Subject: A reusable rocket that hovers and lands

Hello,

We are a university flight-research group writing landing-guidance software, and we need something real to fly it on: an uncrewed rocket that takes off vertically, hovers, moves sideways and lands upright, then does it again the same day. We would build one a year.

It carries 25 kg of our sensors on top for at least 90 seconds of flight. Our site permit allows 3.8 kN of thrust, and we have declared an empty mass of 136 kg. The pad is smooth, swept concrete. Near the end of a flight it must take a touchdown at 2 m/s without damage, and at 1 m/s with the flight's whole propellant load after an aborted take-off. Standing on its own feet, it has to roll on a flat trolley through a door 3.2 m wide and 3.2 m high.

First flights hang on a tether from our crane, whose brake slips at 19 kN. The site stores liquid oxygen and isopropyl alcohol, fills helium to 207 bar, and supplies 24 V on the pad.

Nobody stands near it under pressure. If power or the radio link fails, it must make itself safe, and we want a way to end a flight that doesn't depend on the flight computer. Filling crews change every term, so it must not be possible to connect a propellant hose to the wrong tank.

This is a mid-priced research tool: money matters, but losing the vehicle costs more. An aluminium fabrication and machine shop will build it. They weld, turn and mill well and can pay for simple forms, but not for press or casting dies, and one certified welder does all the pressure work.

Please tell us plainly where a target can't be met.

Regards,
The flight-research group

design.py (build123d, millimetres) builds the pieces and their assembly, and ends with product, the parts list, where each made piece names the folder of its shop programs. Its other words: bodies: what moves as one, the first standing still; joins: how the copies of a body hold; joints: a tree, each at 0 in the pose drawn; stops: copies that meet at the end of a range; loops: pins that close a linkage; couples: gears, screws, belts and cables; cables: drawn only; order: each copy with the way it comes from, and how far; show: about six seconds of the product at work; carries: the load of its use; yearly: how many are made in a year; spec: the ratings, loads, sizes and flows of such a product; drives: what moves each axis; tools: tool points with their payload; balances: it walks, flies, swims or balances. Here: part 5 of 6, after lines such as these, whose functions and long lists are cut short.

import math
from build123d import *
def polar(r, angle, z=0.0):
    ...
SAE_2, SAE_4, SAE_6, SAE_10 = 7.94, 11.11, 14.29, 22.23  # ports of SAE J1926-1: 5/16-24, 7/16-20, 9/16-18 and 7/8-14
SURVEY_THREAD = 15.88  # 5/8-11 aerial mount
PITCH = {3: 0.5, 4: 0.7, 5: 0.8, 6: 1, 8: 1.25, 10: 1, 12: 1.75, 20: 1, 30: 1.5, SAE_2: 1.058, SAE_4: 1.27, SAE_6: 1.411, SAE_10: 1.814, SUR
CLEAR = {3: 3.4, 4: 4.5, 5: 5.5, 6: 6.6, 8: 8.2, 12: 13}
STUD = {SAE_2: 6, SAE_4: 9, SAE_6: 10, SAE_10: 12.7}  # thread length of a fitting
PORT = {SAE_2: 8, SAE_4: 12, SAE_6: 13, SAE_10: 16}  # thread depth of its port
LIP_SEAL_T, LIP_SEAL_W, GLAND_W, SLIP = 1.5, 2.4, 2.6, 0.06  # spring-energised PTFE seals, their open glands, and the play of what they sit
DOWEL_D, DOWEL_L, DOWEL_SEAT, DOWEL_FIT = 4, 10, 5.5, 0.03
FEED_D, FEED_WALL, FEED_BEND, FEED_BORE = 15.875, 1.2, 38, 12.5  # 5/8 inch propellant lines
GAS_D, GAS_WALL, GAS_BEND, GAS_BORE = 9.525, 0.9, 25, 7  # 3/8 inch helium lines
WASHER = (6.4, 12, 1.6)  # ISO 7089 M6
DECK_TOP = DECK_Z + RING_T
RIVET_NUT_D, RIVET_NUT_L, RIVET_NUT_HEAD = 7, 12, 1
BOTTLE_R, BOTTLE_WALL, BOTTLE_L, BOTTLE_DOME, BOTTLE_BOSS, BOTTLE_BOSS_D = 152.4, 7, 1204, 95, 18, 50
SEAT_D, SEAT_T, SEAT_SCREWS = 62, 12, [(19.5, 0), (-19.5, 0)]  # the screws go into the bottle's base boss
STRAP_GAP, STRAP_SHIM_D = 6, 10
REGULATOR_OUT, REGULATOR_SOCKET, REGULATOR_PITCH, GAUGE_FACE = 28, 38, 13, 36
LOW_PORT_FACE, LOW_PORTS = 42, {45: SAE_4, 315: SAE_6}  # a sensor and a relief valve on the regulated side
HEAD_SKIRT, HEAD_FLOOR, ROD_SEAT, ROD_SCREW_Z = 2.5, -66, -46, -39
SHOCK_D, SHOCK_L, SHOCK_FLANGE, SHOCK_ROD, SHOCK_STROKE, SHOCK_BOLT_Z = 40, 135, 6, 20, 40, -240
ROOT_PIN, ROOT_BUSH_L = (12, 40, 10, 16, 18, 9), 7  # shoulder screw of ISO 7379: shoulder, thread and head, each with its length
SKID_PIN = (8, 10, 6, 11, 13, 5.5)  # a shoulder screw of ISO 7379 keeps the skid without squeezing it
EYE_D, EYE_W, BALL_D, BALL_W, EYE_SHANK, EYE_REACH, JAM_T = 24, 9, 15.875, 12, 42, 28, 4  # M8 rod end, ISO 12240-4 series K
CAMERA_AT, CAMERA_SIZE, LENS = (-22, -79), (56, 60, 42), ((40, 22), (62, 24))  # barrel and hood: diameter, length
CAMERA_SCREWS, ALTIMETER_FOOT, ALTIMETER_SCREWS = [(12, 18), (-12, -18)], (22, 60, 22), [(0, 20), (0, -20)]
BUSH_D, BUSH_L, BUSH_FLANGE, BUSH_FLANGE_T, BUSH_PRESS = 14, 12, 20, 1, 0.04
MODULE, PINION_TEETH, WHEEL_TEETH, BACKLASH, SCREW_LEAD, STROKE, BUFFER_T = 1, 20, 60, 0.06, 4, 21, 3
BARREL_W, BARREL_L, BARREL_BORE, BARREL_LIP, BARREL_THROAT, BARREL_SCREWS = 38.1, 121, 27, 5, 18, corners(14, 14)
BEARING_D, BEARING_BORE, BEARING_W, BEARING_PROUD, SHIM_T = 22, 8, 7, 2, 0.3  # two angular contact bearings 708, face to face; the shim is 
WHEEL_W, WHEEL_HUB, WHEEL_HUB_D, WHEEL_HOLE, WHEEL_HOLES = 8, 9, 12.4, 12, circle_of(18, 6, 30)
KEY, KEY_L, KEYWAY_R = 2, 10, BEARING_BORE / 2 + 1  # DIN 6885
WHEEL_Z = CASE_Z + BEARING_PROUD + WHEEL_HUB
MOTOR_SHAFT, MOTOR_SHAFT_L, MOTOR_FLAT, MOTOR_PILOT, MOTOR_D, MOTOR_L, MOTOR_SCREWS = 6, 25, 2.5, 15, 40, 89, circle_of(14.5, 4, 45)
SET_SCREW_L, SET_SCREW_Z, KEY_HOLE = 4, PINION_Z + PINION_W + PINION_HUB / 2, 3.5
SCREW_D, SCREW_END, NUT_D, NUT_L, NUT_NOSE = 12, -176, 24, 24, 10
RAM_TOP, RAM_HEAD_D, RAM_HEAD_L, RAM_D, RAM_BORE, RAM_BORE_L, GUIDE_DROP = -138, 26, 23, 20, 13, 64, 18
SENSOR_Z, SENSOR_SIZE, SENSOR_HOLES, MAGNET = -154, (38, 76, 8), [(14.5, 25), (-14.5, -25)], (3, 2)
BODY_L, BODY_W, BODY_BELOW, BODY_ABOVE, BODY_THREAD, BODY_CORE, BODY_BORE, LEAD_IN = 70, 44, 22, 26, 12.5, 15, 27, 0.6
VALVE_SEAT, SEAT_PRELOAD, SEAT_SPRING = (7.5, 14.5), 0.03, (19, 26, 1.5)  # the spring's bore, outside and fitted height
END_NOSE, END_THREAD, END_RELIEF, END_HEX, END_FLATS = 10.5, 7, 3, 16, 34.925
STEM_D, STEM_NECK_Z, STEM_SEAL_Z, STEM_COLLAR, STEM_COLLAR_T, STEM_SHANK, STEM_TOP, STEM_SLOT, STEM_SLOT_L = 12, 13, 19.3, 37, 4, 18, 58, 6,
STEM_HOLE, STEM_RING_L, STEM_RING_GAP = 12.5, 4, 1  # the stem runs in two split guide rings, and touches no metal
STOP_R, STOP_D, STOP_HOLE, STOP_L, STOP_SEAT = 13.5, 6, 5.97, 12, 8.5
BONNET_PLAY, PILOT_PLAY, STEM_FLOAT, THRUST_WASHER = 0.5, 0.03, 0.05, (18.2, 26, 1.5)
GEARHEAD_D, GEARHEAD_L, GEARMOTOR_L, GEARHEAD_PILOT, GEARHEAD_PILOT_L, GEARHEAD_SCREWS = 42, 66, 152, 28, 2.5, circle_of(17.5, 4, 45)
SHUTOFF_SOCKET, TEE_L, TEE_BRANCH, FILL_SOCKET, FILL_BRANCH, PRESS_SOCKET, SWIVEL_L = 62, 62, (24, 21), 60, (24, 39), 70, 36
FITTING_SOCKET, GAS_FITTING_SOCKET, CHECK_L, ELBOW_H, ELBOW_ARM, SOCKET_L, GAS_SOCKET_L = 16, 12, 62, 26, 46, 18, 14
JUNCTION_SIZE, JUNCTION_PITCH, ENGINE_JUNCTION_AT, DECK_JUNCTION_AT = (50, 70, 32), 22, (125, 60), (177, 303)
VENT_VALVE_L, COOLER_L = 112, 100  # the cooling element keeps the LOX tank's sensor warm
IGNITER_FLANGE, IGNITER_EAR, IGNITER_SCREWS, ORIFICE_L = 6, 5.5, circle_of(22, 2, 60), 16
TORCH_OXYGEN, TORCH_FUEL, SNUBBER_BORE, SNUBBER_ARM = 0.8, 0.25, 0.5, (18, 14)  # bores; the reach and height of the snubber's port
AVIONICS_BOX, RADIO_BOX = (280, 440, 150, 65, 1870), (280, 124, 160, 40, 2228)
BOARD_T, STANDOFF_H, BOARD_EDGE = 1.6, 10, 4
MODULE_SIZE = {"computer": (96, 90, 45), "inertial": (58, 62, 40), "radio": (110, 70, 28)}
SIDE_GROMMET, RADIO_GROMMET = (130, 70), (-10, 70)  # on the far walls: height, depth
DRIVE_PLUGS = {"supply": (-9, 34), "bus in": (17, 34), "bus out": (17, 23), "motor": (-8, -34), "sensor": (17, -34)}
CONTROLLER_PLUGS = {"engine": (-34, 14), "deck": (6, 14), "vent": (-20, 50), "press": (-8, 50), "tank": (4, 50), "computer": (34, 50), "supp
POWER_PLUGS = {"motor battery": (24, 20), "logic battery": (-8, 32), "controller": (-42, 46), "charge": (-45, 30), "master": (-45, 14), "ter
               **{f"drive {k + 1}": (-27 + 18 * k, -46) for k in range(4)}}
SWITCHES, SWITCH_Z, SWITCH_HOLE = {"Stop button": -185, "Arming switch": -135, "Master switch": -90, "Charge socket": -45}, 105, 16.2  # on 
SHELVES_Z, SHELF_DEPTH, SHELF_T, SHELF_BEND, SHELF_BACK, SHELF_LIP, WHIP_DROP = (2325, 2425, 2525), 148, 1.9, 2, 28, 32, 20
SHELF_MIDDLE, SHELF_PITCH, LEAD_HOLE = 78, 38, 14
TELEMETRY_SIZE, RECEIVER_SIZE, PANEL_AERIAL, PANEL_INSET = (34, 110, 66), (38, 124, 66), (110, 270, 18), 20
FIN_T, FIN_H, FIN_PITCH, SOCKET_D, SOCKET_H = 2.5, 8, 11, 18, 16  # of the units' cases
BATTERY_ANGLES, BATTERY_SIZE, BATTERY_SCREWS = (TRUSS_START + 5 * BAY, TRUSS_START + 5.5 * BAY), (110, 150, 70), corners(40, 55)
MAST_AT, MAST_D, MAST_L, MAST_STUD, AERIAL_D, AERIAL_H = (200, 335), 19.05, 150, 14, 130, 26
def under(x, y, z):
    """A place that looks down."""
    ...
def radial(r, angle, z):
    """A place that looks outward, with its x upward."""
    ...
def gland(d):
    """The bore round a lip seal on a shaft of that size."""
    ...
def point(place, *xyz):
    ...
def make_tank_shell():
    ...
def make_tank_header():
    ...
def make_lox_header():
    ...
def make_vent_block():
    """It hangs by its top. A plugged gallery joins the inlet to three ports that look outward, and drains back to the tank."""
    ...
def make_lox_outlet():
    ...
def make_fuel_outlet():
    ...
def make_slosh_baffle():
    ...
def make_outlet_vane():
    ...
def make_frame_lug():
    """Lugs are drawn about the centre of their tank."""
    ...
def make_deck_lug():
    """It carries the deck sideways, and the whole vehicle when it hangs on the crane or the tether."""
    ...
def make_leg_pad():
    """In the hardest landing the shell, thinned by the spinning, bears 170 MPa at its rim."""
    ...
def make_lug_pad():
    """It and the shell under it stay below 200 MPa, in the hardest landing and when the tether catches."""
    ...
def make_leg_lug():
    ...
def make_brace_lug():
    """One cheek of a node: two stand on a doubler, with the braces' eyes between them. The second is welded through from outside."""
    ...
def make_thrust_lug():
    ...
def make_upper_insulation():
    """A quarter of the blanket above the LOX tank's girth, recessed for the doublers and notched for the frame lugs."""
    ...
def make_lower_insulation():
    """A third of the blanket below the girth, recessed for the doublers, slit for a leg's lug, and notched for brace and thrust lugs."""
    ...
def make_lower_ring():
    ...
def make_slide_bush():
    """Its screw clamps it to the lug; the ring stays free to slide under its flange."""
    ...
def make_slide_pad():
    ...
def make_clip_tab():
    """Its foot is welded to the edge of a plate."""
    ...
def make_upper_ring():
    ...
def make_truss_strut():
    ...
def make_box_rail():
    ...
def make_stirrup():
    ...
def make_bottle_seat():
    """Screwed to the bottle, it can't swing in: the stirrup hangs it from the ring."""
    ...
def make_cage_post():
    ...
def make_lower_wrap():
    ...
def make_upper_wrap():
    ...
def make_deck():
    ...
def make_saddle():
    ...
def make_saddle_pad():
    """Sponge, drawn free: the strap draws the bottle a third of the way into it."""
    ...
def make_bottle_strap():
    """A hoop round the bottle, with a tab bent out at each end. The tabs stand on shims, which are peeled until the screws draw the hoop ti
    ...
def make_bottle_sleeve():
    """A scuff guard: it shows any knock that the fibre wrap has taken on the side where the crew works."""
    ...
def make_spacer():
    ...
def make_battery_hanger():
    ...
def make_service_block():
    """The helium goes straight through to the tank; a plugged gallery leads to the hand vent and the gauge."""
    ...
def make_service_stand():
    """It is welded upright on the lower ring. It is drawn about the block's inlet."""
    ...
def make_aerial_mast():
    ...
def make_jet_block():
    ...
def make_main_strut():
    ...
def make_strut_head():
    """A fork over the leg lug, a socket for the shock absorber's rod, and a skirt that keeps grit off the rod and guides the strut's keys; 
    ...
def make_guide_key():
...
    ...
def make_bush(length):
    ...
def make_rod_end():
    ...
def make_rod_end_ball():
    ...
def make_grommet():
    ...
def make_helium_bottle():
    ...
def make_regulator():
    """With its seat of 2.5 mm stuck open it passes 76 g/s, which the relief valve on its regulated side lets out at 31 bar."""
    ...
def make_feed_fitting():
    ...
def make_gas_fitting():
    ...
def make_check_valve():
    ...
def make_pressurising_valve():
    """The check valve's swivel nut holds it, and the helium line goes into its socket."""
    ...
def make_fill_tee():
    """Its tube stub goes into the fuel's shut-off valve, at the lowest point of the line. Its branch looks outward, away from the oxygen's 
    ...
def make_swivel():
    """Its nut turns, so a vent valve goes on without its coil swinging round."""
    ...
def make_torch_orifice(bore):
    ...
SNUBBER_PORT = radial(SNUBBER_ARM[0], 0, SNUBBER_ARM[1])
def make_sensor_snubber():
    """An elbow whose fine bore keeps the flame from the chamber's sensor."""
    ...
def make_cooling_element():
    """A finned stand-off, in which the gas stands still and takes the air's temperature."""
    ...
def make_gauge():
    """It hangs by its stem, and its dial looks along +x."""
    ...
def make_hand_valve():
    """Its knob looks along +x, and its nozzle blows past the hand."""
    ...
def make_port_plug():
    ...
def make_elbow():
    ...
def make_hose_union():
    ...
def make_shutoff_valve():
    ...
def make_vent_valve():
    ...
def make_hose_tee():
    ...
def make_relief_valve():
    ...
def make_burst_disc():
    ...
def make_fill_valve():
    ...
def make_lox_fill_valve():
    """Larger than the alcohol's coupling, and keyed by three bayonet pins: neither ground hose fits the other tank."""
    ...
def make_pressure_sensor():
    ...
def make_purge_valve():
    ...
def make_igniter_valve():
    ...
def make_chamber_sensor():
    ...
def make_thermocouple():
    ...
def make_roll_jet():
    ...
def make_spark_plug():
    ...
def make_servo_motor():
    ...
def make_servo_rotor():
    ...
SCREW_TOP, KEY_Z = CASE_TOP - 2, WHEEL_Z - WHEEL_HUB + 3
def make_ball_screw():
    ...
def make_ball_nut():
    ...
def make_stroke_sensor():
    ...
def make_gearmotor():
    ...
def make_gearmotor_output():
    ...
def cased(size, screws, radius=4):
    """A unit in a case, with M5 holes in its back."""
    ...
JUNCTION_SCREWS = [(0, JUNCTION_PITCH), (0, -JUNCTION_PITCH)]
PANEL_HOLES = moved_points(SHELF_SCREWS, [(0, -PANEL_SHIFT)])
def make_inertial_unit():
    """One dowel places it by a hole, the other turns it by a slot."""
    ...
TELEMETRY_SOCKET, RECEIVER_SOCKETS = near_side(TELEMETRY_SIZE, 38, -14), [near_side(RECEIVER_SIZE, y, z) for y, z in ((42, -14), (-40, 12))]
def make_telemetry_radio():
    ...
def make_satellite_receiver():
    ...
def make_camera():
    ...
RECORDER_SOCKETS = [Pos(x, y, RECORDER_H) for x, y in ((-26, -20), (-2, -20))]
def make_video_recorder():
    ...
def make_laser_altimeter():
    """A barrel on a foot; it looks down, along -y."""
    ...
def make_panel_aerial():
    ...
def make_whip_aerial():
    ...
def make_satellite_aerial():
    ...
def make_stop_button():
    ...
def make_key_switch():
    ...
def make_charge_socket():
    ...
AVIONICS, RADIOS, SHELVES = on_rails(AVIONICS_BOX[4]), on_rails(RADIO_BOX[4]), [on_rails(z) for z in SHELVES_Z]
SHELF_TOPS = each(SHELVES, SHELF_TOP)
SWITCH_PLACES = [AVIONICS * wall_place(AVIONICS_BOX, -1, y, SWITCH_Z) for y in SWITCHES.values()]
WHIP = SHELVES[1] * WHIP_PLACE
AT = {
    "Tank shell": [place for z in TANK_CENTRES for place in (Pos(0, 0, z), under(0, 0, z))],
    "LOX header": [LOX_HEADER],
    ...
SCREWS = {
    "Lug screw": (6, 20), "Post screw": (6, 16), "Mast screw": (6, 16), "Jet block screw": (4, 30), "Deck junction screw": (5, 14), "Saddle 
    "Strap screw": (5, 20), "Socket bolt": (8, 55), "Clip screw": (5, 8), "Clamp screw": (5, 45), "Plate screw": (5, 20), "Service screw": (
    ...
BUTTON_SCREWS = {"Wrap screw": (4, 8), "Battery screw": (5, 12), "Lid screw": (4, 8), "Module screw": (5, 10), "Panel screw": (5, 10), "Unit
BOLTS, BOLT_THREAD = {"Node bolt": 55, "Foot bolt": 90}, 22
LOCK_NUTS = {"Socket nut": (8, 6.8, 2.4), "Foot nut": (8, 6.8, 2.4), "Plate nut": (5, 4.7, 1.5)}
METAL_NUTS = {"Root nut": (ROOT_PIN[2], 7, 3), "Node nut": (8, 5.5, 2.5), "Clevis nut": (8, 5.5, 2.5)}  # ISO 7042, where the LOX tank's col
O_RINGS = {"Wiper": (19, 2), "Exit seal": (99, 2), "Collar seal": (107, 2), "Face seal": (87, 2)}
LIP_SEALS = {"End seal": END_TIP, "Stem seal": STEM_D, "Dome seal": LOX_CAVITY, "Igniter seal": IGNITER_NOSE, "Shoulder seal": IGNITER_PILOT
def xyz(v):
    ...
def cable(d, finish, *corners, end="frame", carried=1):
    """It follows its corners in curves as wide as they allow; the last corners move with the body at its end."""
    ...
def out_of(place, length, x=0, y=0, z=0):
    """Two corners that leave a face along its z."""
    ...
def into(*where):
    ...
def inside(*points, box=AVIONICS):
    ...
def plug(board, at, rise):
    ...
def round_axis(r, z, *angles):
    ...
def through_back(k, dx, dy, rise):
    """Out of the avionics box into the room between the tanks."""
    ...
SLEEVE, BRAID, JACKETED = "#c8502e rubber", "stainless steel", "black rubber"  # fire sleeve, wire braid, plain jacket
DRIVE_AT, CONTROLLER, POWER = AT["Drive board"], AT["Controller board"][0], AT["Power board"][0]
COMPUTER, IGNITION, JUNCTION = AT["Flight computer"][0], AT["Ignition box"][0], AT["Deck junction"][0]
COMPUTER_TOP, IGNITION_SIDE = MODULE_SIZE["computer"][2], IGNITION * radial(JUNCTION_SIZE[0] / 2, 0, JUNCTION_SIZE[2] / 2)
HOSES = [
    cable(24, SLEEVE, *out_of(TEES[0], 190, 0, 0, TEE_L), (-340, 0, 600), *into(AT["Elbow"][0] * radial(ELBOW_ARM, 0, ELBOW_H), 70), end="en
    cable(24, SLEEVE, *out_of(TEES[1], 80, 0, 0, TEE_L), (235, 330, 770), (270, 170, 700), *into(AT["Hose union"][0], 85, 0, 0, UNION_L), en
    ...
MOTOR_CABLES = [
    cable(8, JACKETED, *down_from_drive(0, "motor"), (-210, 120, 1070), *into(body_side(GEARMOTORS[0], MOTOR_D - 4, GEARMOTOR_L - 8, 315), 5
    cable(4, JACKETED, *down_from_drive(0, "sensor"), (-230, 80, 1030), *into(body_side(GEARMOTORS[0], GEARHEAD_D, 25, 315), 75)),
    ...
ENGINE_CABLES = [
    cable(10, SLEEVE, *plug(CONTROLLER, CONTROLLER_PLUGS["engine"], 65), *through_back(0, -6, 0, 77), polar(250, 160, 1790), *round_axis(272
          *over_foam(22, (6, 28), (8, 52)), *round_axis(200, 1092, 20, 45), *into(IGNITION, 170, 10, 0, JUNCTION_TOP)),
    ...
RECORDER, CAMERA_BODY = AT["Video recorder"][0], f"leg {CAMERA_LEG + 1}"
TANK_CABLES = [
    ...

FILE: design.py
    cable(4, JACKETED, *out_of(RECORDER * RECORDER_SOCKETS[1], 18, 0, 0, SOCKET_H), point(RECORDER, 45, -60, 62), *into(AT["Camera"][0] * radial(CAMERA_SIZE[0] / 2, 0, CAMERA_SIZE[2] / 2), 36), end=CAMERA_BODY, carried=5),
]


def out_of_side(dy, dz, reach):
    """Through the far wall of the avionics box."""
    (y, z), wall = SIDE_GROMMET, -AVIONICS_BOX[0] / 2
    return inside((wall + 22, y + dy, z + dz), (wall - reach, y + dy, z + dz))


def into_radio_box(dy, reach):
    """Through its far wall, into the top of the termination receiver."""
    (y, z), wall = RADIO_GROMMET, -RADIO_BOX[0] / 2
    return [*inside((wall - reach, y + dy, z), (wall - 2, y + dy, z), (-30, y + dy, z), box=RADIOS), point(AT["Termination receiver"][0], -30, y + dy, MODULE_SIZE["radio"][2])]


def up_to_shelf(k, size, y, reach):
    """Up the far side, and into the flank of a unit."""
    flank = SHELF_TOPS[k] * radial(size[0] / 2, 0, size[2] / 2) * Pos(0, y)
    return into(flank, AVIONICS_BOX[0] / 2 - size[0] / 2 + reach)


BATTERY_SIDES = [battery * radial(BATTERY_SIZE[0] / 2, angle, BATTERY_SIZE[2] / 2) for battery, angle in zip(AT["Battery"], (0, 180))]
BOX_CABLES = [
    cable(8, JACKETED, *plug(POWER, POWER_PLUGS["motor battery"], 55), *through_back(2, 5, 0, 67), *round_axis(300, 1950, 220), *into(BATTERY_SIDES[0], 50)),
    cable(6, JACKETED, *plug(POWER, POWER_PLUGS["logic battery"], 40), *through_back(2, -5, 0, 52), polar(270, 205, 1850), polar(270, 235, 1785), *into(BATTERY_SIDES[1], 70)),
    *[cable(5, "red rubber", *plug(POWER, POWER_PLUGS[f"drive {k + 1}"], 66 - 8 * k), *plug(DRIVE_AT[k], DRIVE_PLUGS["supply"], 66 - 8 * k)[::-1]) for k in range(4)],
    cable(5, "red rubber", *plug(POWER, POWER_PLUGS["controller"], 35), *plug(CONTROLLER, CONTROLLER_PLUGS["supply"], 35)[::-1]),
    cable(3, "grey rubber", *plug(CONTROLLER, CONTROLLER_PLUGS["bus"], 25), *plug(DRIVE_AT[0], DRIVE_PLUGS["bus in"], 25)[::-1]),
    *[cable(3, "grey rubber", *plug(DRIVE_AT[k], DRIVE_PLUGS["bus out"], 28), *plug(DRIVE_AT[k + 1], DRIVE_PLUGS["bus in"], 28)[::-1]) for k in range(3)],
    cable(5, "grey rubber", *plug(CONTROLLER, CONTROLLER_PLUGS["computer"], 80), *into(COMPUTER, 45, 10, -30, COMPUTER_TOP)),
    cable(4, "grey rubber", *out_of(COMPUTER, 25, 30, 0, COMPUTER_TOP), *into(AT["Inertial unit"][0], 30, 0, 0, MODULE_SIZE["inertial"][2])),
    *[cable(4, "yellow rubber", *plug(POWER, POWER_PLUGS[name], SWITCH_Z - STANDOFF_H - BOARD_T), *into(place * under(0, 0, -28), 30)) for name, place in zip(("stop", "arming", "master", "charge"), SWITCH_PLACES)],
    cable(4, JACKETED, *out_of(COMPUTER, 24, -20, 10, COMPUTER_TOP), *out_of_side(4, 6, 58), *up_to_shelf(1, RECEIVER_SIZE, 0, 58)),
    cable(4, JACKETED, *out_of(COMPUTER, 19, -20, -20, COMPUTER_TOP), *out_of_side(-6, -6, 44), *up_to_shelf(0, TELEMETRY_SIZE, 24, 44)),
    cable(4, "yellow rubber", *plug(POWER, POWER_PLUGS["termination"], 95), *inside((-60, 100, 100)), *out_of_side(1, -1, 30), *into_radio_box(-5, 30)),
    cable(4, JACKETED, *out_of(WHIP * under(0, 0, -14), 24), point(SHELVES[1], -165, -WHIP_DROP, SHELF_MIDDLE), *into_radio_box(5, 25)),
    cable(3, JACKETED, *out_of(SHELF_TOPS[0] * TELEMETRY_SOCKET, 60, 0, 0, SOCKET_H), point(SHELF_TOPS[2], -90, 10, -50), point(SHELF_TOPS[2], -40, 0, -24), point(SHELF_TOPS[2], 0, 0, -24), point(SHELF_TOPS[2], 0, 0, -14)),
    cable(5, "light grey rubber", *out_of(SHELF_TOPS[1] * RECEIVER_SOCKETS[1], 105, 0, 0, SOCKET_H), (-440, -140, DECK_TOP + 20), (-330, 120, DECK_TOP + 70), (-120, 175, DECK_TOP + 70), (-30, 60, 2860), (110, 70, 2850),
          *into(AT["Satellite aerial"][0] * radial(AERIAL_D / 2, 90, 16), 30)),
]

# Motor rail: Battery-1, 24 V, 24 A with all four motors at rated power and 60 A for less than a second, through a slow 30 A fuse and the
#   drives' relay on the power board, which closes once their capacitors are charged.
#   Drive board-1 to -4, 6 A rated and 15 A peak each, with a trip at 17 A: LOX throttle, pitch, yaw and fuel throttle. Each has a motor cable
#   (2 x 1.5 mm2, with the encoder's four cores) and a sensor cable for the output angle or the stroke.
# Valve rail: Battery-1, 24 V, 7.3 A, through a 10 A fuse and two relays in series, whose contacts the controller reads back before each arming.
#   The controller board switches each coil, and fuses each loom: the engine loom (5 A) reaches both shut-off and igniter valves and the spark through
#   the ignition box; the deck loom (4 A) the fuel's vent and pressurising valve and four roll jets; the LOX vent and pressurising valve (2 A) have a cable each.
# Logic rail: Battery-2, 24 V, 2.4 A, backed by the motor battery; each comes through a 5 A fuse and a diode, and both through the master switch.
#   Each branch has a fuse of its own: flight computer (which feeds the inertial unit with 5 V, and the recorder with its camera and altimeter, the satellite receiver and the telemetry radio),
#   termination receiver, stop circuit, each loom's sensors, and the two purge valves in the engine loom, which so still work after a stop.
#   The charge socket reaches both packs through their 5 A fuses, and gives ground power.
# 5 V rails: one converter on each drive (0.2 A, encoder and sensor) and on the controller (0.2 A). The drives hang on the controller's RS-485 bus.
# Sensors: the pressures of both bottles, both regulators' outlets, both tanks and the chamber, and the fuel inlet's thermocouple (all 4 to 20 mA) go to the controller's
#   eight inputs by the same looms; each input bears a short to its loop's 24 V.
# Stop circuit: arming switch, stop button and the termination receiver's contact lie in series with the three relays' coils. No axis has a brake.
#   Without the valve rail the propellants and the helium are shut off and both tanks vent. So the cylinders are opened and the key is turned
#   with no pressure in the tanks, and the crew pressurises them, holds and vents by radio. No vent or relief valve blows toward the switches.
CABLES = HOSES + MOTOR_CABLES + ENGINE_CABLES + TANK_CABLES + BOX_CABLES


def placed(name, piece):
    return [place * piece for place in AT[name]]


if __name__ == "__main__":
    assembly = Compound(children=[
        *placed("Tank shell", make_tank_shell()),  # Tank shell
        *placed("LOX header", make_lox_header()),  # LOX header
        *placed("Tank header", make_tank_header()),  # Tank header
        *placed("LOX outlet", make_lox_outlet()),  # LOX outlet
        *placed("Fuel outlet", make_fuel_outlet()),  # Fuel outlet
        *placed("Slosh baffle", make_slosh_baffle()),  # Slosh baffle
        *placed("Outlet vane", make_outlet_vane()),  # Outlet vane
        *placed("Frame lug", make_frame_lug()),  # Frame lug
        *placed("Leg pad", make_leg_pad()),  # Leg pad
        *placed("Lug pad", make_lug_pad()),  # Lug pad
        *placed("Deck lug", make_deck_lug()),  # Deck lug
        *placed("Leg lug", make_leg_lug()),  # Leg lug
        *placed("Root bush", make_bush(ROOT_BUSH_L)),  # Root bush
        *placed("Brace lug", make_brace_lug()),  # Brace lug
        *placed("Thrust lug", make_thrust_lug()),  # Thrust lug
        *placed("Upper insulation", make_upper_insulation()),  # Upper insulation
        *placed("Lower insulation", make_lower_insulation()),  # Lower insulation
        *placed("Check valve", make_check_valve()),  # Check valve
        *placed("Pressurising valve", make_pressurising_valve()),  # Pressurising valve
        *placed("Service stand", make_service_stand()),  # Service stand
        *placed("Service block", make_service_block()),  # Service block
        *placed("Service screw", make_screw(*SCREWS["Service screw"])),  # Service screw
        *placed("Gauge", make_gauge()),  # Gauge
        *placed("Hand valve", make_hand_valve()),  # Hand valve
        *placed("Vent fitting", make_feed_fitting()),  # Vent fitting
        *placed("Vent line", make_vent_line()),  # Vent line
        *placed("Vent stack", make_vent_stack()),  # Vent stack
        *placed("Vent block", make_vent_block()),  # Vent block
        *placed("Vent block screw", make_screw(*SCREWS["Vent block screw"])),  # Vent block screw
        *placed("Port plug", make_port_plug()),  # Port plug
        *placed("Swivel", make_swivel()),  # Swivel
        *placed("Vent valve", make_vent_valve()),  # Vent valve
        *placed("Relief valve", make_relief_valve()),  # Relief valve
        *placed("Cooling element", make_cooling_element()),  # Cooling element
        *placed("Tank sensor", make_pressure_sensor()),  # Tank sensor
        *placed("Burst disc", make_burst_disc()),  # Burst disc
        *placed("Feed fitting", make_feed_fitting()),  # Feed fitting
        *placed("Fill tee", make_fill_tee()),  # Fill tee
        *placed("LOX fill valve", make_lox_fill_valve()),  # LOX fill valve
        *placed("Fill valve", make_fill_valve()),  # Fill valve
        *placed("Lower ring", make_lower_ring()),  # Lower ring
        *placed("Upper ring", make_upper_ring()),  # Upper ring
        *placed("Truss strut", make_truss_strut()),  # Truss strut
        *placed("Box rail", make_box_rail()),  # Box rail
        *placed("Rivet nut", make_rivet_nut()),  # Rivet nut
        *placed("Stirrup", make_stirrup()),  # Stirrup
        *placed("Bottle seat", make_bottle_seat()),  # Bottle seat
        *placed("Seat screw", make_screw(*SCREWS["Seat screw"])),  # Seat screw
        *placed("Slide pad", make_slide_pad()),  # Slide pad
        *placed("Slide bush", make_slide_bush()),  # Slide bush
        *placed("Lug washer", make_ring(*WASHER)),  # Lug washer
        *placed("Lug screw", make_screw(*SCREWS["Lug screw"])),  # Lug screw
        *placed("Cage post", make_cage_post()),  # Cage post
        *placed("Post screw", make_screw(*SCREWS["Post screw"])),  # Post screw
        *placed("Lifting eye", make_lifting_eye()),  # Lifting eye
        *placed("Lower wrap", make_lower_wrap()),  # Lower wrap
        *placed("Upper wrap", make_upper_wrap()),  # Upper wrap
        *placed("Wrap screw", make_button_screw(*BUTTON_SCREWS["Wrap screw"])),  # Wrap screw
        *placed("Deck", make_deck()),  # Deck
        *placed("Aerial mast", make_aerial_mast()),  # Aerial mast
        *placed("Mast screw", make_screw(*SCREWS["Mast screw"])),  # Mast screw
        *placed("Satellite aerial", make_satellite_aerial()),  # Satellite aerial
        *placed("Jet block", make_jet_block()),  # Jet block
        *placed("Jet block screw", make_screw(*SCREWS["Jet block screw"])),  # Jet block screw
        *placed("Roll jet", make_roll_jet()),  # Roll jet
        *placed("Gas fitting", make_gas_fitting()),  # Gas fitting
        *placed("Deck junction", cased(JUNCTION_SIZE, JUNCTION_SCREWS)),  # Deck junction
        *placed("Deck junction screw", make_screw(*SCREWS["Deck junction screw"])),  # Deck junction screw
        *placed("Saddle", make_saddle()),  # Saddle
        *placed("Saddle pad", make_saddle_pad()),  # Saddle pad
        *placed("Saddle screw", make_screw(*SCREWS["Saddle screw"])),  # Saddle screw
        *placed("Spacer", make_spacer()),  # Spacer
        *placed("Spacer screw", make_screw(*SCREWS["Spacer screw"])),  # Spacer screw
        *placed("Helium bottle", make_helium_bottle()),  # Helium bottle
        *placed("Bottle sleeve", make_bottle_sleeve()),  # Bottle sleeve
        *placed("Regulator", make_regulator()),  # Regulator
        *placed("Bottle sensor", make_pressure_sensor()),  # Bottle sensor
        *placed("Line sensor", make_pressure_sensor()),  # Line sensor
        *placed("Bottle strap", make_bottle_strap()),  # Bottle strap
        *placed("Strap shim", make_ring(CLEAR[5], STRAP_SHIM_D, STRAP_GAP)),  # Strap shim
        *placed("Strap screw", make_screw(*SCREWS["Strap screw"])),  # Strap screw
        *placed("LOX pressurant line", make_lox_pressurant_line()),  # LOX pressurant line
        *placed("Fuel pressurant line", make_fuel_pressurant_line()),  # Fuel pressurant line
        *placed("Jet line", make_jet_line()),  # Jet line
        *placed("LOX feed line", make_lox_feed_line()),  # LOX feed line
        *placed("Fuel feed line", make_fuel_feed_line()),  # Fuel feed line
        *placed("Fire sleeve", make_fire_sleeve()),  # Fire sleeve
        *placed("Feed line clip", make_line_clip(FEED_D)),  # Feed line clip
        *placed("Gas line clip", make_line_clip(GAS_D)),  # Gas line clip
        *placed("Feed line cushion", make_clip_cushion(FEED_D)),  # Feed line cushion
        *placed("Gas line cushion", make_clip_cushion(GAS_D)),  # Gas line cushion
        *placed("Clip tab", make_clip_tab()),  # Clip tab
        *placed("Clip screw", make_screw(*SCREWS["Clip screw"])),  # Clip screw
        *placed("Main strut", make_main_strut()),  # Main strut
        *placed("Strut head", make_strut_head()),  # Strut head
        *placed("Shock body", make_shock_body()),  # Shock body
        *placed("Shock rod", make_shock_rod()),  # Shock rod
        *placed("Rod screw", make_screw(*SCREWS["Rod screw"])),  # Rod screw
        *placed("Guide key", make_guide_key()),  # Guide key
        *placed("Key screw", make_button_screw(*BUTTON_SCREWS["Key screw"])),  # Key screw
        *placed("Foot", make_foot()),  # Foot
        *placed("Skid", make_skid()),  # Skid
        *placed("Pad screw", make_shoulder_screw(*SKID_PIN)),  # Pad screw
        *placed("Socket bolt", make_screw(*SCREWS["Socket bolt"])),  # Socket bolt
        *placed("Socket nut", make_nut(*LOCK_NUTS["Socket nut"])),  # Socket nut
        *placed("Root bolt", make_shoulder_screw(*ROOT_PIN)),  # Root bolt
        *placed("Root nut", make_nut(*METAL_NUTS["Root nut"])),  # Root nut
        *placed("Brace", make_brace()),  # Brace
        *placed("Brace plug", make_brace_plug()),  # Brace plug
        *placed("Rod end", make_rod_end()),  # Rod end
        *placed("Rod end ball", make_rod_end_ball()),  # Rod end ball
        *placed("Jam nut", make_nut(8, JAM_T)),  # Jam nut
        *placed("Cone spacer", make_cone_spacer()),  # Cone spacer
        *placed("Node bolt", make_bolt(BOLTS["Node bolt"])),  # Node bolt
        *placed("Node nut", make_nut(*METAL_NUTS["Node nut"])),  # Node nut
        *placed("Foot bolt", make_bolt(BOLTS["Foot bolt"])),  # Foot bolt
        *placed("Foot nut", make_nut(*LOCK_NUTS["Foot nut"])),  # Foot nut
        *placed("Camera clamp", make_camera_clamp()),  # Camera clamp
        *placed("Clamp screw", make_screw(*SCREWS["Clamp screw"])),  # Clamp screw
        *placed("Camera plate", make_camera_plate()),  # Camera plate
        *placed("Camera", make_camera()),  # Camera
        *placed("Video recorder", make_video_recorder()),  # Video recorder
        *placed("Laser altimeter", make_laser_altimeter()),  # Laser altimeter
        *placed("Camera screw", make_button_screw(*BUTTON_SCREWS["Camera screw"])),  # Camera screw
        *placed("Plate screw", make_screw(*SCREWS["Plate screw"])),  # Plate screw
        *placed("Plate nut", make_nut(*LOCK_NUTS["Plate nut"])),  # Plate nut
        *placed("Thrust ring", make_thrust_ring()),  # Thrust ring
        *placed("Thrust strut", make_thrust_strut()),  # Thrust strut
        *placed("Thrust plate", make_thrust_plate()),  # Thrust plate
        *placed("Thrust screw", make_screw(*SCREWS["Thrust screw"])),  # Thrust screw
        *placed("Ignition box", cased(JUNCTION_SIZE, JUNCTION_SCREWS)),  # Ignition box
        *placed("Shelf screw", make_screw(*SCREWS["Shelf screw"])),  # Shelf screw
        *placed("Yoke", make_yoke()),  # Yoke
        *placed("Yoke screw", make_screw(*SCREWS["Yoke screw"])),  # Yoke screw
        *placed("Gimbal ring", make_gimbal_ring()),  # Gimbal ring
        *placed("Gimbal bush", make_bush(BUSH_L)),  # Gimbal bush
        *placed("Gimbal pin", make_gimbal_pin()),  # Gimbal pin
        *placed("Pin screw", make_screw(*SCREWS["Pin screw"])),  # Pin screw
        *placed("Lever plate", make_lever_plate()),  # Lever plate
        *placed("Clevis", make_clevis()),  # Clevis
        *placed("Clevis screw", make_screw(*SCREWS["Clevis screw"])),  # Clevis screw
        *placed("Clevis bolt", make_screw(*SCREWS["Clevis bolt"])),  # Clevis bolt
        *placed("Clevis nut", make_nut(*METAL_NUTS["Clevis nut"])),  # Clevis nut
        *placed("Gear case", make_gear_case()),  # Gear case
        *placed("Gear lid", make_gear_lid()),  # Gear lid
        *placed("Gear lid screw", make_screw(*SCREWS["Gear lid screw"])),  # Gear lid screw
        *placed("Actuator barrel", make_actuator_barrel()),  # Actuator barrel
        *placed("Barrel screw", make_screw(*SCREWS["Barrel screw"])),  # Barrel screw
        *placed("Servo motor", make_servo_motor()),  # Servo motor
        *placed("Servo rotor", make_servo_rotor()),  # Servo rotor
        *placed("Motor screw", make_screw(*SCREWS["Motor screw"])),  # Motor screw
        *placed("Pinion", make_pinion()),  # Pinion
        *placed("Set screw", make_set_screw()),  # Set screw
        *placed("Gear wheel", make_gear_wheel()),  # Gear wheel
        *placed("Key", make_key()),  # Key
        *placed("Wheel nut", make_nut(8, JAM_T)),  # Wheel nut
        *placed("Bearing outer ring", make_ring(13, BEARING_D, BEARING_W)),  # Bearing outer ring
        *placed("Bearing inner ring", make_ring(BEARING_BORE, 12.5, BEARING_W)),  # Bearing inner ring
        *placed("Bearing shim", make_ring(16, BEARING_D - 0.1, SHIM_T)),  # Bearing shim
        *placed("Buffer", make_ring(RAM_D + 0.5, BARREL_BORE - 0.2, BUFFER_T)),  # Buffer
        *placed("Ball screw", make_ball_screw()),  # Ball screw
        *placed("Ball nut", make_ball_nut()),  # Ball nut
        *placed("Ram", make_ram()),  # Ram
        *placed("Guide screw", make_screw(*SCREWS["Guide screw"])),  # Guide screw
        *placed("Magnet", make_pin(*MAGNET)),  # Magnet
        *placed("Ram bush", make_ram_bush()),  # Ram bush
        *placed("Bush screw", make_screw(*SCREWS["Bush screw"])),  # Bush screw
        *placed("Wiper", make_o_ring(*O_RINGS["Wiper"])),  # Wiper
        *placed("Stroke sensor", make_stroke_sensor()),  # Stroke sensor
        *placed("Sensor screw", make_screw(*SCREWS["Sensor screw"])),  # Sensor screw
        *placed("Throttle body", make_throttle_body()),  # Throttle body
        *placed("Throttle ball", make_throttle_ball()),  # Throttle ball
        *placed("Throttle seat", make_throttle_seat()),  # Throttle seat
        *placed("Inlet seat", make_inlet_seat()),  # Inlet seat
        *placed("Seat spring", make_ring(*SEAT_SPRING)),  # Seat spring
        *placed("Throttle end", make_throttle_end()),  # Throttle end
        *placed("End seal", make_lip_seal(LIP_SEALS["End seal"])),  # End seal
        *placed("Throttle stem", make_throttle_stem()),  # Throttle stem
        *placed("Stem seal", make_lip_seal(LIP_SEALS["Stem seal"])),  # Stem seal
        *placed("Guide ring", make_guide_ring()),  # Guide ring
        *placed("Thrust washer", make_ring(*THRUST_WASHER)),  # Thrust washer
        *placed("Stop pin", make_pin(STOP_D, STOP_L)),  # Stop pin
        *placed("Dowel", make_pin(DOWEL_D, DOWEL_L)),  # Dowel
        *placed("Bonnet", make_bonnet()),  # Bonnet
        *placed("Bonnet screw", make_screw(*SCREWS["Bonnet screw"])),  # Bonnet screw
        *placed("Gearmotor", make_gearmotor()),  # Gearmotor
        *placed("Gearmotor output", make_gearmotor_output()),  # Gearmotor output
        *placed("Gearhead screw", make_screw(*SCREWS["Gearhead screw"])),  # Gearhead screw
        *placed("Shut-off valve", make_shutoff_valve()),  # Shut-off valve
        *placed("Hose tee", make_hose_tee()),  # Hose tee

        *placed("Purge valve", make_purge_valve()),  # Purge valve
        *placed("Nozzle liner", make_nozzle_liner()),  # Nozzle liner
        *placed("Chamber liner", make_chamber_liner()),  # Chamber liner
        *placed("Throat filler", make_throat_filler()),  # Throat filler
        *placed("Thermocouple", make_thermocouple()),  # Thermocouple
        *placed("Jacket", make_jacket()),  # Jacket
        *placed("Collar", make_collar()),  # Collar
        *placed("Injector", make_injector()),  # Injector
        *placed("LOX dome", make_lox_dome()),  # LOX dome
        *placed("Tie screw", make_screw(*SCREWS["Tie screw"])),  # Tie screw
        *placed("Exit seal", make_o_ring(*O_RINGS["Exit seal"])),  # Exit seal
        *placed("Bore seal", make_lip_seal(LIP_SEALS["Bore seal"])),  # Bore seal
        *placed("Collar seal", make_o_ring(*O_RINGS["Collar seal"])),  # Collar seal
        *placed("Face seal", make_o_ring(*O_RINGS["Face seal"])),  # Face seal
        *placed("Dome seal", make_lip_seal(LIP_SEALS["Dome seal"])),  # Dome seal
        *placed("Igniter", make_igniter()),  # Igniter
        *placed("Igniter screw", make_screw(*SCREWS["Igniter screw"])),  # Igniter screw
        *placed("Oxygen orifice", make_torch_orifice(TORCH_OXYGEN)),  # Oxygen orifice
        *placed("Torch orifice", make_torch_orifice(TORCH_FUEL)),  # Torch orifice
        *placed("Sensor snubber", make_sensor_snubber()),  # Sensor snubber
        *placed("Shoulder seal", make_lip_seal(LIP_SEALS["Shoulder seal"])),  # Shoulder seal
        *placed("Igniter seal", make_lip_seal(LIP_SEALS["Igniter seal"])),  # Igniter seal
        *placed("Spark plug", make_spark_plug()),  # Spark plug
        *placed("Igniter valve", make_igniter_valve()),  # Igniter valve
        *placed("Chamber sensor", make_chamber_sensor()),  # Chamber sensor
        *placed("Elbow", make_elbow()),  # Elbow
        *placed("Fuel riser", make_fuel_riser()),  # Fuel riser
        *placed("Hose union", make_hose_union()),  # Hose union
        *placed("Battery hanger", make_battery_hanger()),  # Battery hanger
        *placed("Hanger screw", make_screw(*SCREWS["Hanger screw"])),  # Hanger screw
        *placed("Battery", cased(BATTERY_SIZE, BATTERY_SCREWS)),  # Battery
        *placed("Battery screw", make_button_screw(*BUTTON_SCREWS["Battery screw"])),  # Battery screw
        *placed("Avionics box", make_avionics_box()),  # Avionics box
        *placed("Avionics lid", make_avionics_lid()),  # Avionics lid
        *placed("Radio box", make_radio_box()),  # Radio box
        *placed("Radio lid", make_radio_lid()),  # Radio lid
        *placed("Radio shelf", make_radio_shelf()),  # Radio shelf
        *placed("Box screw", make_screw(*SCREWS["Box screw"])),  # Box screw
        *placed("Clinch nut", make_clinch_nut()),  # Clinch nut
        *placed("Lid screw", make_button_screw(*BUTTON_SCREWS["Lid screw"])),  # Lid screw
        *placed("Stand-off", make_ring(3, 4.2, STANDOFF_H)),  # Stand-off
        *placed("Drive board", make_drive_board()),  # Drive board
        *placed("Controller board", make_controller_board()),  # Controller board
        *placed("Power board", make_power_board()),  # Power board
        *placed("Board screw", make_screw(*SCREWS["Board screw"])),  # Board screw
        *placed("Sensor bridge", make_sensor_bridge()),  # Sensor bridge
        *placed("Bridge screw", make_screw(*SCREWS["Bridge screw"])),  # Bridge screw
        *placed("Unit screw", make_button_screw(*BUTTON_SCREWS["Unit screw"])),  # Unit screw
        *placed("Flight computer", cased(MODULE_SIZE["computer"], MODULE_SCREWS)),  # Flight computer
        *placed("Inertial unit", make_inertial_unit()),  # Inertial unit
        *placed("Satellite receiver", make_satellite_receiver()),  # Satellite receiver
        *placed("Telemetry radio", make_telemetry_radio()),  # Telemetry radio
        *placed("Termination receiver", cased(MODULE_SIZE["radio"], MODULE_SCREWS)),  # Termination receiver
        *placed("Module screw", make_button_screw(*BUTTON_SCREWS["Module screw"])),  # Module screw
        *placed("Grommet", make_grommet()),  # Grommet
        *placed("Stop button", make_stop_button()),  # Stop button
        *placed("Arming switch", make_key_switch()),  # Arming switch
        *placed("Master switch", make_key_switch()),  # Master switch
        *placed("Charge socket", make_charge_socket()),  # Charge socket
        *placed("Switch nut", make_nut(16, 3)),  # Switch nut
        *placed("Whip aerial", make_whip_aerial()),  # Whip aerial
        *placed("Whip nut", make_nut(10, 5)),  # Whip nut
        *placed("Panel aerial", make_panel_aerial()),  # Panel aerial
        *placed("Panel screw", make_button_screw(*BUTTON_SCREWS["Panel screw"])),  # Panel screw
    ])


# ---------------------------------------------------------------- The product
def names(name, *numbers):
    return [f"{name}-{n}" for n in numbers or range(1, len(AT[name]) + 1)]


def share(k, *pieces):
    """The copies that belong to the first (0) or second (1) of two like units."""
    return [copy for name in pieces for copy in names(name)[k * len(AT[name]) // 2:(k + 1) * len(AT[name]) // 2]]


def joined(kind, name, host, hosts=None, first=1):
    """Each copy to its host: the hosts listed, or all in turn."""
    hosts = hosts or [k * len(AT[host]) // len(AT[name]) + 1 for k in range(len(AT[name]))]
    return [[f"{name}-{first + k}", f"{host}-{n}", kind] for k, n in enumerate(hosts)]


def place_of(copy):
    name, _, n = copy.rpartition("-")
    return AT[name][int(n) - 1]


def way_of(copy, way):
    return xyz(point(place_of(copy), *way) - place_of(copy).position)


def put(copies, way=(0, 0, 1), travel=60):
    """Each copy comes along a direction of its own; those that come the same way share a step."""
    steps = {}
    for copy in names(copies) if isinstance(copies, str) else copies:
        steps.setdefault(tuple(way_of(copy, way)), []).append(copy)
    return [{"put": same, "from": list(direction), "travel": travel} for direction, same in steps.items()]


def reach_in(copies, lift, out=90):
    """Screws inside the frame are brought in from the side, then run home."""
    return [{"put": [copy], "path": [way_of(copy, (0, 0, lift)), xyz(Vector(*xyz(place_of(copy).position)[:2]).normalized() * out)]} for copy in copies]


def start(*copies):
    return [{"put": list(copies)}]


def bring(items, way, travel):
    return [{"put": [items] if isinstance(items, str) else items, "from": xyz(Vector(way).normalized()), "travel": travel}]


def group(name, steps):
    return [{"group": name, "steps": steps}]


def made(name, material="aluminium 6061-T6", finish="aluminium", **more):
    return {name: {"folder": name.lower().replace(" ", "_"), "material": material, "finish": finish, **more}}


def bought(name, sold_as, finish, grams, *threads, material="stainless steel 316"):
    return {name: {"bought": sold_as, "finish": finish, "material": material, "grams": grams, "threads": list(threads)}}


def thread(male, d, start, end, pitch=None):
    return {"male": male, "d": d, "pitch": pitch or PITCH[d], "from": xyz(start), "to": xyz(end)}


def male(d, length=None, pitch=None):
    return thread(True, d, (0, 0, 0), (0, 0, -(length or STUD[d])), pitch)


def port(d, place, depth=None):
    return thread(False, d, place.position, point(place, 0, 0, -(depth or PORT[d])))


def female(d, points, depth, length=None):
    """Threads from z = 0 to a depth, or of a length that ends there."""
    return [thread(False, d, (x, y, depth - (length or depth)), (x, y, depth)) for x, y in points]


SHEET, STAINLESS, FREE_STAINLESS, CASE = "aluminium 5052-H32", "stainless steel 304", "stainless steel 303", "aluminium 6061-T6"
P_CLIPS = {"Feed": "cushioned P-clip for 5/8 tube", "Gas": "cushioned P-clip for 3/8 tube"}
BLACK, WHITE, STEEL = "black anodised", "white paint", "stainless steel"
ROD_END = "rod end M8 male, PTFE-lined, ISO 12240-4, 16 kN static"
FEED_FITTING = "compression fitting 7/8-14 to 5/8 tube"
SERVO = "DC servo motor 24 V 150 W, 0.177 N m, 6940 rpm, with encoder"
BALL_SCREW = "ball screw 12 x 4 with nut M20x1, ends machined"
GEARMOTOR = "DC servo motor 24 V 150 W with 81:1 gearhead, encoder and absolute output angle sensor"
BEARING = "angular contact ball bearing 708 AC, 8 x 22 x 7, one of a matched pair, 2.9 kN static thrust"
SHOCK = f"gas-oil shock absorber, {SHOCK_STROKE} mm stroke, 6 kN preload, 8 kN blow-off, with rebound damping and two M6 holes in its head"
TRANSDUCER = "pressure transducer 40 bar 7/16-20, 4-20 mA"
BOLT_GRADES = {"Node bolt": ("stainless A4-100", STEEL, "stainless steel 316"), "Foot bolt": ("class 10.9, zinc flake", "zinc steel", "alloy steel 42CrMo4")}
NUT_PITCH, NUT_GRAMS = {8: 1.25, 10: 1.5}, {8: 6, 10: 11}

# Shells and doublers are spun soft. Each tank is welded with 4643 wire, then quenched and aged to T6 as a whole, so that its welds too yield at 240 MPa.
# Where the spinning has thinned it by 30 %, the wall bears 117 MPa at 24 bar, 137 at the relief's 28, 161 at the burst disc's 33 and 176 in the proof at 36; it is drawn even
# The foot bolts are class 10.9, the node bolts A4-100 and all other screws A4-80; both stainless grades stay tough on the cold tank; those without a lock nut are set with locking compound
PIECES = {
    **made("Tank shell"), **made("LOX header"), **made("Tank header"), **made("Vent block"), **made("LOX outlet"), **made("Fuel outlet"), **made("Slosh baffle", SHEET), **made("Outlet vane", SHEET),
    **made("Leg pad"), **made("Frame lug"), **made("Leg lug"), **made("Brace lug"), **made("Thrust lug"), **made("Upper insulation", "foam", "#e6e7e3 plastic"), **made("Lower insulation", "foam", "#e6e7e3 plastic"),
    **made("Lower ring"), **made("Upper ring"), **made("Truss strut"), **made("Box rail"), **made("Stirrup", "aluminium 6061-T4"), **made("Bottle seat"), **made("Cage post"),
    **made("Lower wrap", SHEET, WHITE), **made("Upper wrap", SHEET, WHITE), **made("Deck"), **made("Aerial mast"), **made("Jet block"), **made("Saddle", finish=BLACK),
    **made("Saddle pad", "foam", "black rubber"), **made("Spacer", finish=BLACK), **made("Bottle strap", STAINLESS, "black paint"), **made("Bottle sleeve", "PET", "white plastic"), **made("Battery hanger", SHEET, "black paint"),
    **made("LOX pressurant line", STAINLESS, STEEL), **made("Fuel pressurant line", STAINLESS, STEEL), **made("Jet line", STAINLESS, STEEL),
    **made("LOX feed line", STAINLESS, STEEL), **made("Fuel feed line", STAINLESS, STEEL), **made("Fuel riser", STAINLESS, STEEL), **made("Vent line", STAINLESS, STEEL),
    **made("Main strut"), **made("Strut head", finish=BLACK), **made("Foot"), **made("Skid", "PTFE", "white plastic"), **made("Brace"), **made("Brace plug"), **made("Cone spacer", "stainless steel 420", STEEL), **made("Camera clamp"),
    **made("Thrust ring"), **made("Thrust strut"), **made("Thrust plate"), **made("Yoke", finish=BLACK), **made("Gimbal ring"), **made("Gimbal pin", "stainless steel 420", STEEL), **made("Lever plate", finish=BLACK), **made("Clevis"),
    **made("Gear case", finish=BLACK), **made("Gear lid", finish=BLACK), **made("Actuator barrel", finish=BLACK), **made("Ram", FREE_STAINLESS, STEEL), **made("Ram bush", "phosphor bronze", "bronze"),
    **made("Gear wheel", "alloy steel 42CrMo4", "blackened steel"), **made("Pinion", "alloy steel 42CrMo4", "blackened steel"),
    **made("Throttle body", threads=[thread(False, 30, (s * BODY_L / 2, 0, 0), (s * (BODY_L / 2 - BODY_THREAD), 0, 0)) for s in (1, -1)]),
    **made("Throttle end", FREE_STAINLESS, STEEL, threads=[thread(True, 30, (0, 0, END_NOSE), (0, 0, END_NOSE + END_THREAD))]),
    **made("Throttle seat", "PTFE", "white plastic"), **made("Inlet seat", "PTFE", "white plastic"), **made("Throttle ball", "stainless steel 316", STEEL), **made("Throttle stem", "stainless steel 316", STEEL), **made("Bonnet", FREE_STAINLESS, STEEL),
    **made("Nozzle liner", "copper", "copper"), **made("Chamber liner", "copper", "copper"), **made("Throat filler"), **made("Jacket", finish=BLACK), **made("Collar"), **made("Injector"),
    **made("LOX dome"), **made("Igniter", FREE_STAINLESS, STEEL), **made("Sensor bridge"),
    **made("Avionics box", SHEET, "#3a363b paint"), **made("Avionics lid", SHEET, "#3a363b paint"), **made("Radio box", SHEET, "#4a4658 paint"), **made("Radio lid", SHEET, "#4a4658 paint"),
    **made("Drive board", "FR4", "green plastic"), **made("Controller board", "FR4", "green plastic"), **made("Power board", "FR4", "green plastic"),
    **made("Lug pad"), **made("Deck lug"), **made("Slide bush", FREE_STAINLESS, STEEL), **made("Slide pad", "PTFE", "white plastic"), **made("Clip tab"), **made("Vent stack", STAINLESS, STEEL), **made("Guide key", "phosphor bronze", "bronze"),
    **made("Radio shelf", SHEET), **made("Camera plate"), **made("Service stand"), **made("Service block"),
    **{name: {"bought": f"ISO4762 M{d}x{length}", "finish": STEEL} for name, (d, length) in SCREWS.items()},
    **{name: {"bought": f"hexagon bolt ISO 4014 M8 x {BOLTS[name]}, {grade}", "finish": finish, "material": material, "grams": round(5 + 0.39 * BOLTS[name]), "threads": [thread(True, 8, (0, 0, BOLT_THREAD - BOLTS[name]), (0, 0, -BOLTS[name]))]}
       for name, (grade, finish, material) in BOLT_GRADES.items()},
    **{name: {"bought": f"ISO7380 M{d}x{length}", "finish": STEEL} for name, (d, length) in BUTTON_SCREWS.items()},
    **{name: {"bought": f"ISO7040 M{d}", "finish": STEEL} for name, (d, *_) in LOCK_NUTS.items()},
    **{name: {"bought": f"all-metal lock nut ISO 7042 M{d}, A4-80, silver-plated", "finish": STEEL, "material": "stainless steel 316", "grams": NUT_GRAMS[d], "threads": [thread(False, d, (0, 0, 0), (0, 0, height + collar), NUT_PITCH[d])]}
       for name, (d, height, collar) in METAL_NUTS.items()},
    **{name: {"bought": f"ORING {bore}x{cord}", "material": "rubber FFKM" if name == "Exit seal" else "rubber FKM"} for name, (bore, cord) in O_RINGS.items()},  # FFKM bears 320 C on the nozzle's lip
    **{name: {"bought": f"spring-energised PTFE seal {d:g} x {gland(d):g} x {LIP_SEAL_W} for liquid oxygen", "finish": "white plastic", "material": "PTFE", "flexible": True} for name, d in LIP_SEALS.items()},
    "Lug washer": {"bought": "ISO7089 M6", "finish": STEEL}, "Jam nut": {"bought": "ISO4035 M8", "finish": STEEL}, "Wheel nut": {"bought": "ISO4035 M8"}, "Whip nut": {"bought": "ISO4035 M10x1"}, "Clinch nut": {"bought": "CLINCH M4"}, "Stand-off": {"bought": f"STANDOFF M3x{STANDOFF_H}"},
    "Set screw": {"bought": f"ISO4026 M3x{SET_SCREW_L}"}, "Stop pin": {"bought": f"ISO2338 {STOP_D}x{STOP_L}"}, "Dowel": {"bought": f"ISO2338 {DOWEL_D}x{DOWEL_L}"}, "Magnet": {"bought": "MAGNET {}x{}".format(*MAGNET)},
    **bought("Bearing outer ring", BEARING, "steel", 7, material="bearing steel 100Cr6"), **bought("Bearing inner ring", BEARING, "steel", 4, material="bearing steel 100Cr6"),
    **bought("Bearing shim", f"shim ring DIN 988 16 x 22 x {SHIM_T}", "steel", 0.4, material="steel C45"), **bought("Buffer", "polyurethane buffer ring 20.5 x 27 x 3", "yellow rubber", 1, material="rubber PU"),
    **bought("Seat spring", "wave spring washer 19 x 26, 2.6 free, 110 N at 1.5", STEEL, 2), **bought("Thrust washer", "PTFE thrust washer 18 x 26 x 1.5", "white plastic", 1, material="PTFE"),
    **bought("Shock body", SHOCK, BLACK, 380, *[port(6, place, SHOCK_HOLE_L) for place in SHOCK_HOLES], material=CASE), **bought("Shock rod", SHOCK, "chrome", 200, thread(False, 6, (0, 0, ROD_SEAT), (0, 0, ROD_SEAT - 13)), material="steel C45"),
    **bought("Root bush", f"flanged PTFE-lined bush 12 x 14 x {ROOT_BUSH_L}", "bronze", 3, material="phosphor bronze"), **bought("Lifting eye", "swivel hoist ring M12, 1000 kg at any angle", STEEL, 300, male(12, EYE_STUD)),
    **bought("Root bolt", "shoulder screw ISO 7379 {} x {}, M{}".format(*ROOT_PIN), STEEL, 60, male(*ROOT_PIN[2:4], 1.5)),
    **bought("Guide ring", f"split guide ring {STEM_D} x {gland(STEM_D):g} x {STEM_RING_L}, glass-filled PTFE, for liquid oxygen", "white plastic", 0.5, material="PTFE"),
    **{f"{line} line clip": {"bought": clip, "finish": STEEL, "material": "stainless spring steel 301", "grams": 5, "flexible": True} for line, clip in P_CLIPS.items()},
    **{f"{line} line cushion": {"bought": clip, "finish": "white rubber", "material": "silicone", "grams": 2} for line, clip in P_CLIPS.items()},
    **bought("Fire sleeve", "silicone fire sleeve for 5/8 tube, cut to length", "#b4523a rubber", 110, material="silicone"),
    **bought("Strap shim", f"laminated peel shim {CLEAR[5]} x {STRAP_SHIM_D} x {STRAP_GAP}", "aluminium", 1, material=CASE),
    **bought("Pad screw", "shoulder screw ISO 7379 {} x {}, M{}".format(*SKID_PIN), STEEL, 11, male(*SKID_PIN[2:4])),
    **bought("Rivet nut", "blind rivet nut M5, flat head, grip 0.5 to 3", STEEL, 2, thread(False, 5, (0, 0, RIVET_NUT_HEAD - RIVET_NUT_L / 2), (0, 0, -RIVET_NUT_L))),
    **bought("Key", f"parallel key DIN 6885 {KEY}x{KEY}x{KEY_L}", "steel", 0.3, material="steel C45"),
    **bought("Gimbal bush", "flanged PTFE-lined bush 12 x 14 x 12", "bronze", 5, material="phosphor bronze"),
    **bought("Rod end", ROD_END, STEEL, 26, thread(True, 8, (0, 0, 25 - EYE_SHANK), (0, 0, -EYE_SHANK))), **bought("Rod end ball", ROD_END, STEEL, 11),
    **bought("Servo motor", SERVO, "black paint", 370, *female(3, MOTOR_SCREWS, -7)), **bought("Servo rotor", SERVO, "steel", 150),
    **bought("Ball screw", BALL_SCREW, "steel", 90, thread(True, 8, (0, 0, SCREW_TOP), (0, 0, WHEEL_Z + WHEEL_W - 2)), material="bearing steel 100Cr6"), **bought("Ball nut", BALL_SCREW, "steel", 75, male(20, NUT_NOSE), material="bearing steel 100Cr6"),
    **bought("Stroke sensor", "absolute Hall-array linear position sensor 50 mm for a magnet, 5 V", "black plastic", 35, material="PA6-GF30"),
    **bought("Gearmotor", GEARMOTOR, "dark grey paint", 880, *female(4, GEARHEAD_SCREWS, 9)), **bought("Gearmotor output", GEARMOTOR, "steel", 85),
    **bought("Helium bottle", "fibre-wrapped gas cylinder 70 l, 207 bar, port 7/8-14, base boss 2 x M5", "#6c7766 paint", 15500, thread(False, SAE_10, (0, 0, BOTTLE_L), (0, 0, BOTTLE_L - PORT[SAE_10])), *female(5, SEAT_SCREWS, 11), material=CASE),
    **bought("Regulator", "cylinder valve with pressure regulator 207 to 24 bar, fill coupling, gauge port and two spare outlet ports", STEEL, 690, male(SAE_10), port(SAE_4, radial(GAUGE_FACE, 90, REGULATOR_OUT)),
             *[port(size, radial(LOW_PORT_FACE, angle, REGULATOR_OUT)) for angle, size in LOW_PORTS.items()]),
    **bought("Line sensor", TRANSDUCER, STEEL, 85, male(SAE_4)), **bought("Cooling element", f"finned cooling element {COOLER_L} mm for a transducer, 7/16-20, to -196 C", STEEL, 95, male(SAE_4), port(SAE_4, Pos(0, 0, COOLER_L))),
    **bought("Pressurising valve", "cryogenic solenoid valve 24 V 12 W, normally closed, 40 bar, 9/16-18 to 3/8 tube", "black paint", 300, male(SAE_6)), **bought("Bottle sensor", "pressure transducer 250 bar 7/16-20, 4-20 mA", STEEL, 85, male(SAE_4)),
    **bought("Swivel", "adapter 9/16-18 stud to 9/16-18 swivel nut", STEEL, 50, male(SAE_6), *female(SAE_6, [(0, 0)], SWIVEL_L, PORT[SAE_6])), **bought("Port plug", "plug 9/16-18", STEEL, 24, male(SAE_6)),
    **bought("Vent fitting", FEED_FITTING, STEEL, 100, male(SAE_10)), **bought("Sensor snubber", f"adjustable elbow 5/16-24 with {SNUBBER_BORE} mm snubber", STEEL, 30, male(SAE_2), port(SAE_2, SNUBBER_PORT)),
    **bought("Oxygen orifice", f"metering orifice {TORCH_OXYGEN} mm, 5/16-24, cleaned for oxygen", "brass", 14, male(SAE_2), port(SAE_2, Pos(0, 0, ORIFICE_L)), material="brass C360"),
    **bought("Torch orifice", f"metering orifice {TORCH_FUEL} mm with screen, 5/16-24", STEEL, 14, male(SAE_2), port(SAE_2, Pos(0, 0, ORIFICE_L))),
    **bought("Fill tee", "tee 5/8 tube stub to 5/8 tube with 9/16-18 branch", STEEL, 170, thread(False, SAE_6, (FILL_BRANCH[0], 0, FILL_BRANCH[1]), (FILL_BRANCH[0] - PORT[SAE_6], 0, FILL_BRANCH[1]))),
    **bought("Check valve", "cryogenic check valve 9/16-18 stud to 9/16-18 swivel nut", STEEL, 130, male(SAE_6), port(SAE_6, Pos(0, 0, CHECK_L))), **bought("Relief valve", "cryogenic relief valve 28 bar 9/16-18, 6.4 mm seat", "brass", 190, male(SAE_6)),
    **bought("Burst disc", "burst disc plug 33 bar 9/16-18", "brass", 35, male(SAE_6)), **bought("Fill valve", "self-sealing fill coupling 9/16-18 with cap", STEEL, 130, male(SAE_6)),
    **bought("LOX fill valve", "cryogenic self-sealing fill coupling 7/8-14, keyed for liquid oxygen, with cap", STEEL, 260, male(SAE_10)),
    **bought("Vent valve", "cryogenic solenoid vent valve 24 V 20 W, normally open", "black paint", 750, male(SAE_6), port(SAE_10, Pos(0, 0, VENT_VALVE_L))), **bought("Tank sensor", TRANSDUCER, STEEL, 85, male(SAE_4)),
    **bought("Feed fitting", FEED_FITTING, STEEL, 100, male(SAE_10)), **bought("Gas fitting", "compression fitting 9/16-18 to 3/8 tube", STEEL, 40, male(SAE_6)),
    **bought("Elbow", "adjustable elbow 7/8-14 to 5/8 tube", STEEL, 170, male(SAE_10)), **bought("Hose union", "union 5/8 tube to -10 hose", STEEL, 110),
    **bought("Hose tee", "run tee 7/8-14 to -10 hose with 7/16-20 branch", STEEL, 200, male(SAE_10), thread(False, SAE_4, (TEE_BRANCH[0], 0, TEE_BRANCH[1]), (TEE_BRANCH[0] - PORT[SAE_4], 0, TEE_BRANCH[1]))),
    **bought("Shut-off valve", "cryogenic solenoid valve 24 V 20 W, normally closed, with inlet filter; it relieves its outlet back at 3 bar", "dark grey paint", 800, male(SAE_10)),
    **bought("Purge valve", "cryogenic solenoid valve 24 V 6 W 7/16-20 with check valve", STEEL, 120, male(SAE_4)), **bought("Igniter valve", "cryogenic solenoid valve 24 V 4 W 5/16-24", STEEL, 60, male(SAE_2)),
    **bought("Chamber sensor", "pressure transducer 25 bar 5/16-24, 4-20 mA", STEEL, 30, male(SAE_2)), **bought("Roll jet", "cold-gas thruster 15 N, solenoid 24 V 8 W", STEEL, 120, male(SAE_6)),
    **bought("Thermocouple", "thermocouple probe type K 5/16-24 with 4-20 mA transmitter", STEEL, 15, male(SAE_2)), **bought("Spark plug", "spark plug M10x1 with cap", "black rubber", 25, male(10, 8.5)),
    **bought("Ignition box", "ignition exciter 24 V 30 W with sealed distribution block", "black plastic", 220, *female(5, JUNCTION_SCREWS, 12), material=CASE),
    **bought("Deck junction", "sealed sensor and actuator distribution block 24 V", "black plastic", 140, *female(5, JUNCTION_SCREWS, 12), material="PBT-GF30"),
    **bought("Battery", "lithium battery pack 24 V 10 Ah, 60 A, with protection and thermistor", "black plastic", 1700, *female(5, BATTERY_SCREWS, 12), material="PC-ABS V0"),
    **bought("Flight computer", "PC/104 flight computer in a case, 24 V 15 W", "aluminium", 480, *female(5, MODULE_SCREWS, 12), material=CASE),
    **bought("Inertial unit", "inertial measurement unit 5 V 3 W", "gold", 260, *female(5, MODULE_SCREWS, 12), material=CASE),
    **bought("Satellite receiver", "differential GNSS receiver in a sealed case, 24 V 4 W", "#8a8f9c paint", 290, *female(5, SHELF_SCREWS, 12), material=CASE),
    **bought("Telemetry radio", "telemetry radio in a sealed case, 24 V 6 W", "#6f7482 paint", 260, *female(5, SHELF_SCREWS, 12), material=CASE),
    **bought("Termination receiver", "flight termination receiver 24 V 3 W with relay contact that opens when its signal stops", "orange paint", 240, *female(5, MODULE_SCREWS, 12), material=CASE),
    **bought("Satellite aerial", "GNSS aerial, mount 5/8-11", "white plastic", 260, *female(SURVEY_THREAD, [(0, 0)], MAST_STUD + 2), material="ASA"),
    **bought("Panel aerial", "flat telemetry aerial 900 MHz", "white plastic", 280, *female(5, PANEL_HOLES, 12), material="ASA"),
    **bought("Whip aerial", "whip aerial 430 MHz, bulkhead M10x1", "grey plastic", 40, male(10, 14), material="ASA"),
    **bought("Camera", "weatherproof camera with lens and hood, 24 V 3 W", BLACK, 260, *female(5, CAMERA_SCREWS, 12), material=CASE),
    **bought("Video recorder", "sealed video and data recorder 24 V 4 W", "#8f9ab0 paint", 380, *female(5, CLAMP_HOLES[:2], 12), material=CASE),
    **bought("Laser altimeter", "laser altimeter 100 m, 24 V 1 W", "white plastic", 110, *female(5, ALTIMETER_SCREWS, 12), material="ASA"),
    **bought("Gauge", "pressure gauge 63 mm, 40 bar, 7/16-20 at the top, cleaned for oxygen", "white paint", 130, male(SAE_4)),
    **bought("Hand valve", "bleed valve 9/16-18 with hand knob, 40 bar, cleaned for oxygen", "black paint", 170, male(SAE_6)),
    **bought("Stop button", "latching emergency stop button 16 mm, 24 V 3 A", "red plastic", 30, male(16, 14, 1), material="PA6-GF30 V0"),
    **bought("Arming switch", "key switch 16 mm, 24 V 3 A", STEEL, 35, male(16, 14, 1)),
    **bought("Master switch", "key switch 16 mm, 24 V 10 A", STEEL, 35, male(16, 14, 1)), **bought("Charge socket", "four-pole panel socket 16 mm with cap, 24 V 5 A", STEEL, 25, male(16, 14, 1)),
    **bought("Switch nut", "panel nut M16x1", STEEL, 4, thread(False, 16, (0, 0, 0), (0, 0, 3), 1)),
    **bought("Grommet", "cable grommet for a 32 mm hole", "black rubber", 4, material="rubber EPDM"),
}

JOINS = [
    # TIG welds
    ["Tank shell-2", "Tank shell-1", "weld"], ["Tank shell-4", "Tank shell-3", "weld"],
    *joined("weld", "LOX header", "Tank shell", [2]), *joined("weld", "Tank header", "Tank shell", [4]), *joined("weld", "LOX outlet", "Tank shell", [1]), *joined("weld", "Fuel outlet", "Tank shell", [3]),
    *joined("weld", "Slosh baffle", "Tank shell", [1, 3]), *joined("weld", "Outlet vane", "Tank shell", [1] * 3 + [3] * 3), *joined("weld", "Lug pad", "Tank shell", [2] * 4 + [3] * 4 + [4] * 3),
    *joined("weld", "Frame lug", "Lug pad", range(1, 9)), *joined("weld", "Deck lug", "Lug pad", range(9, 12)),
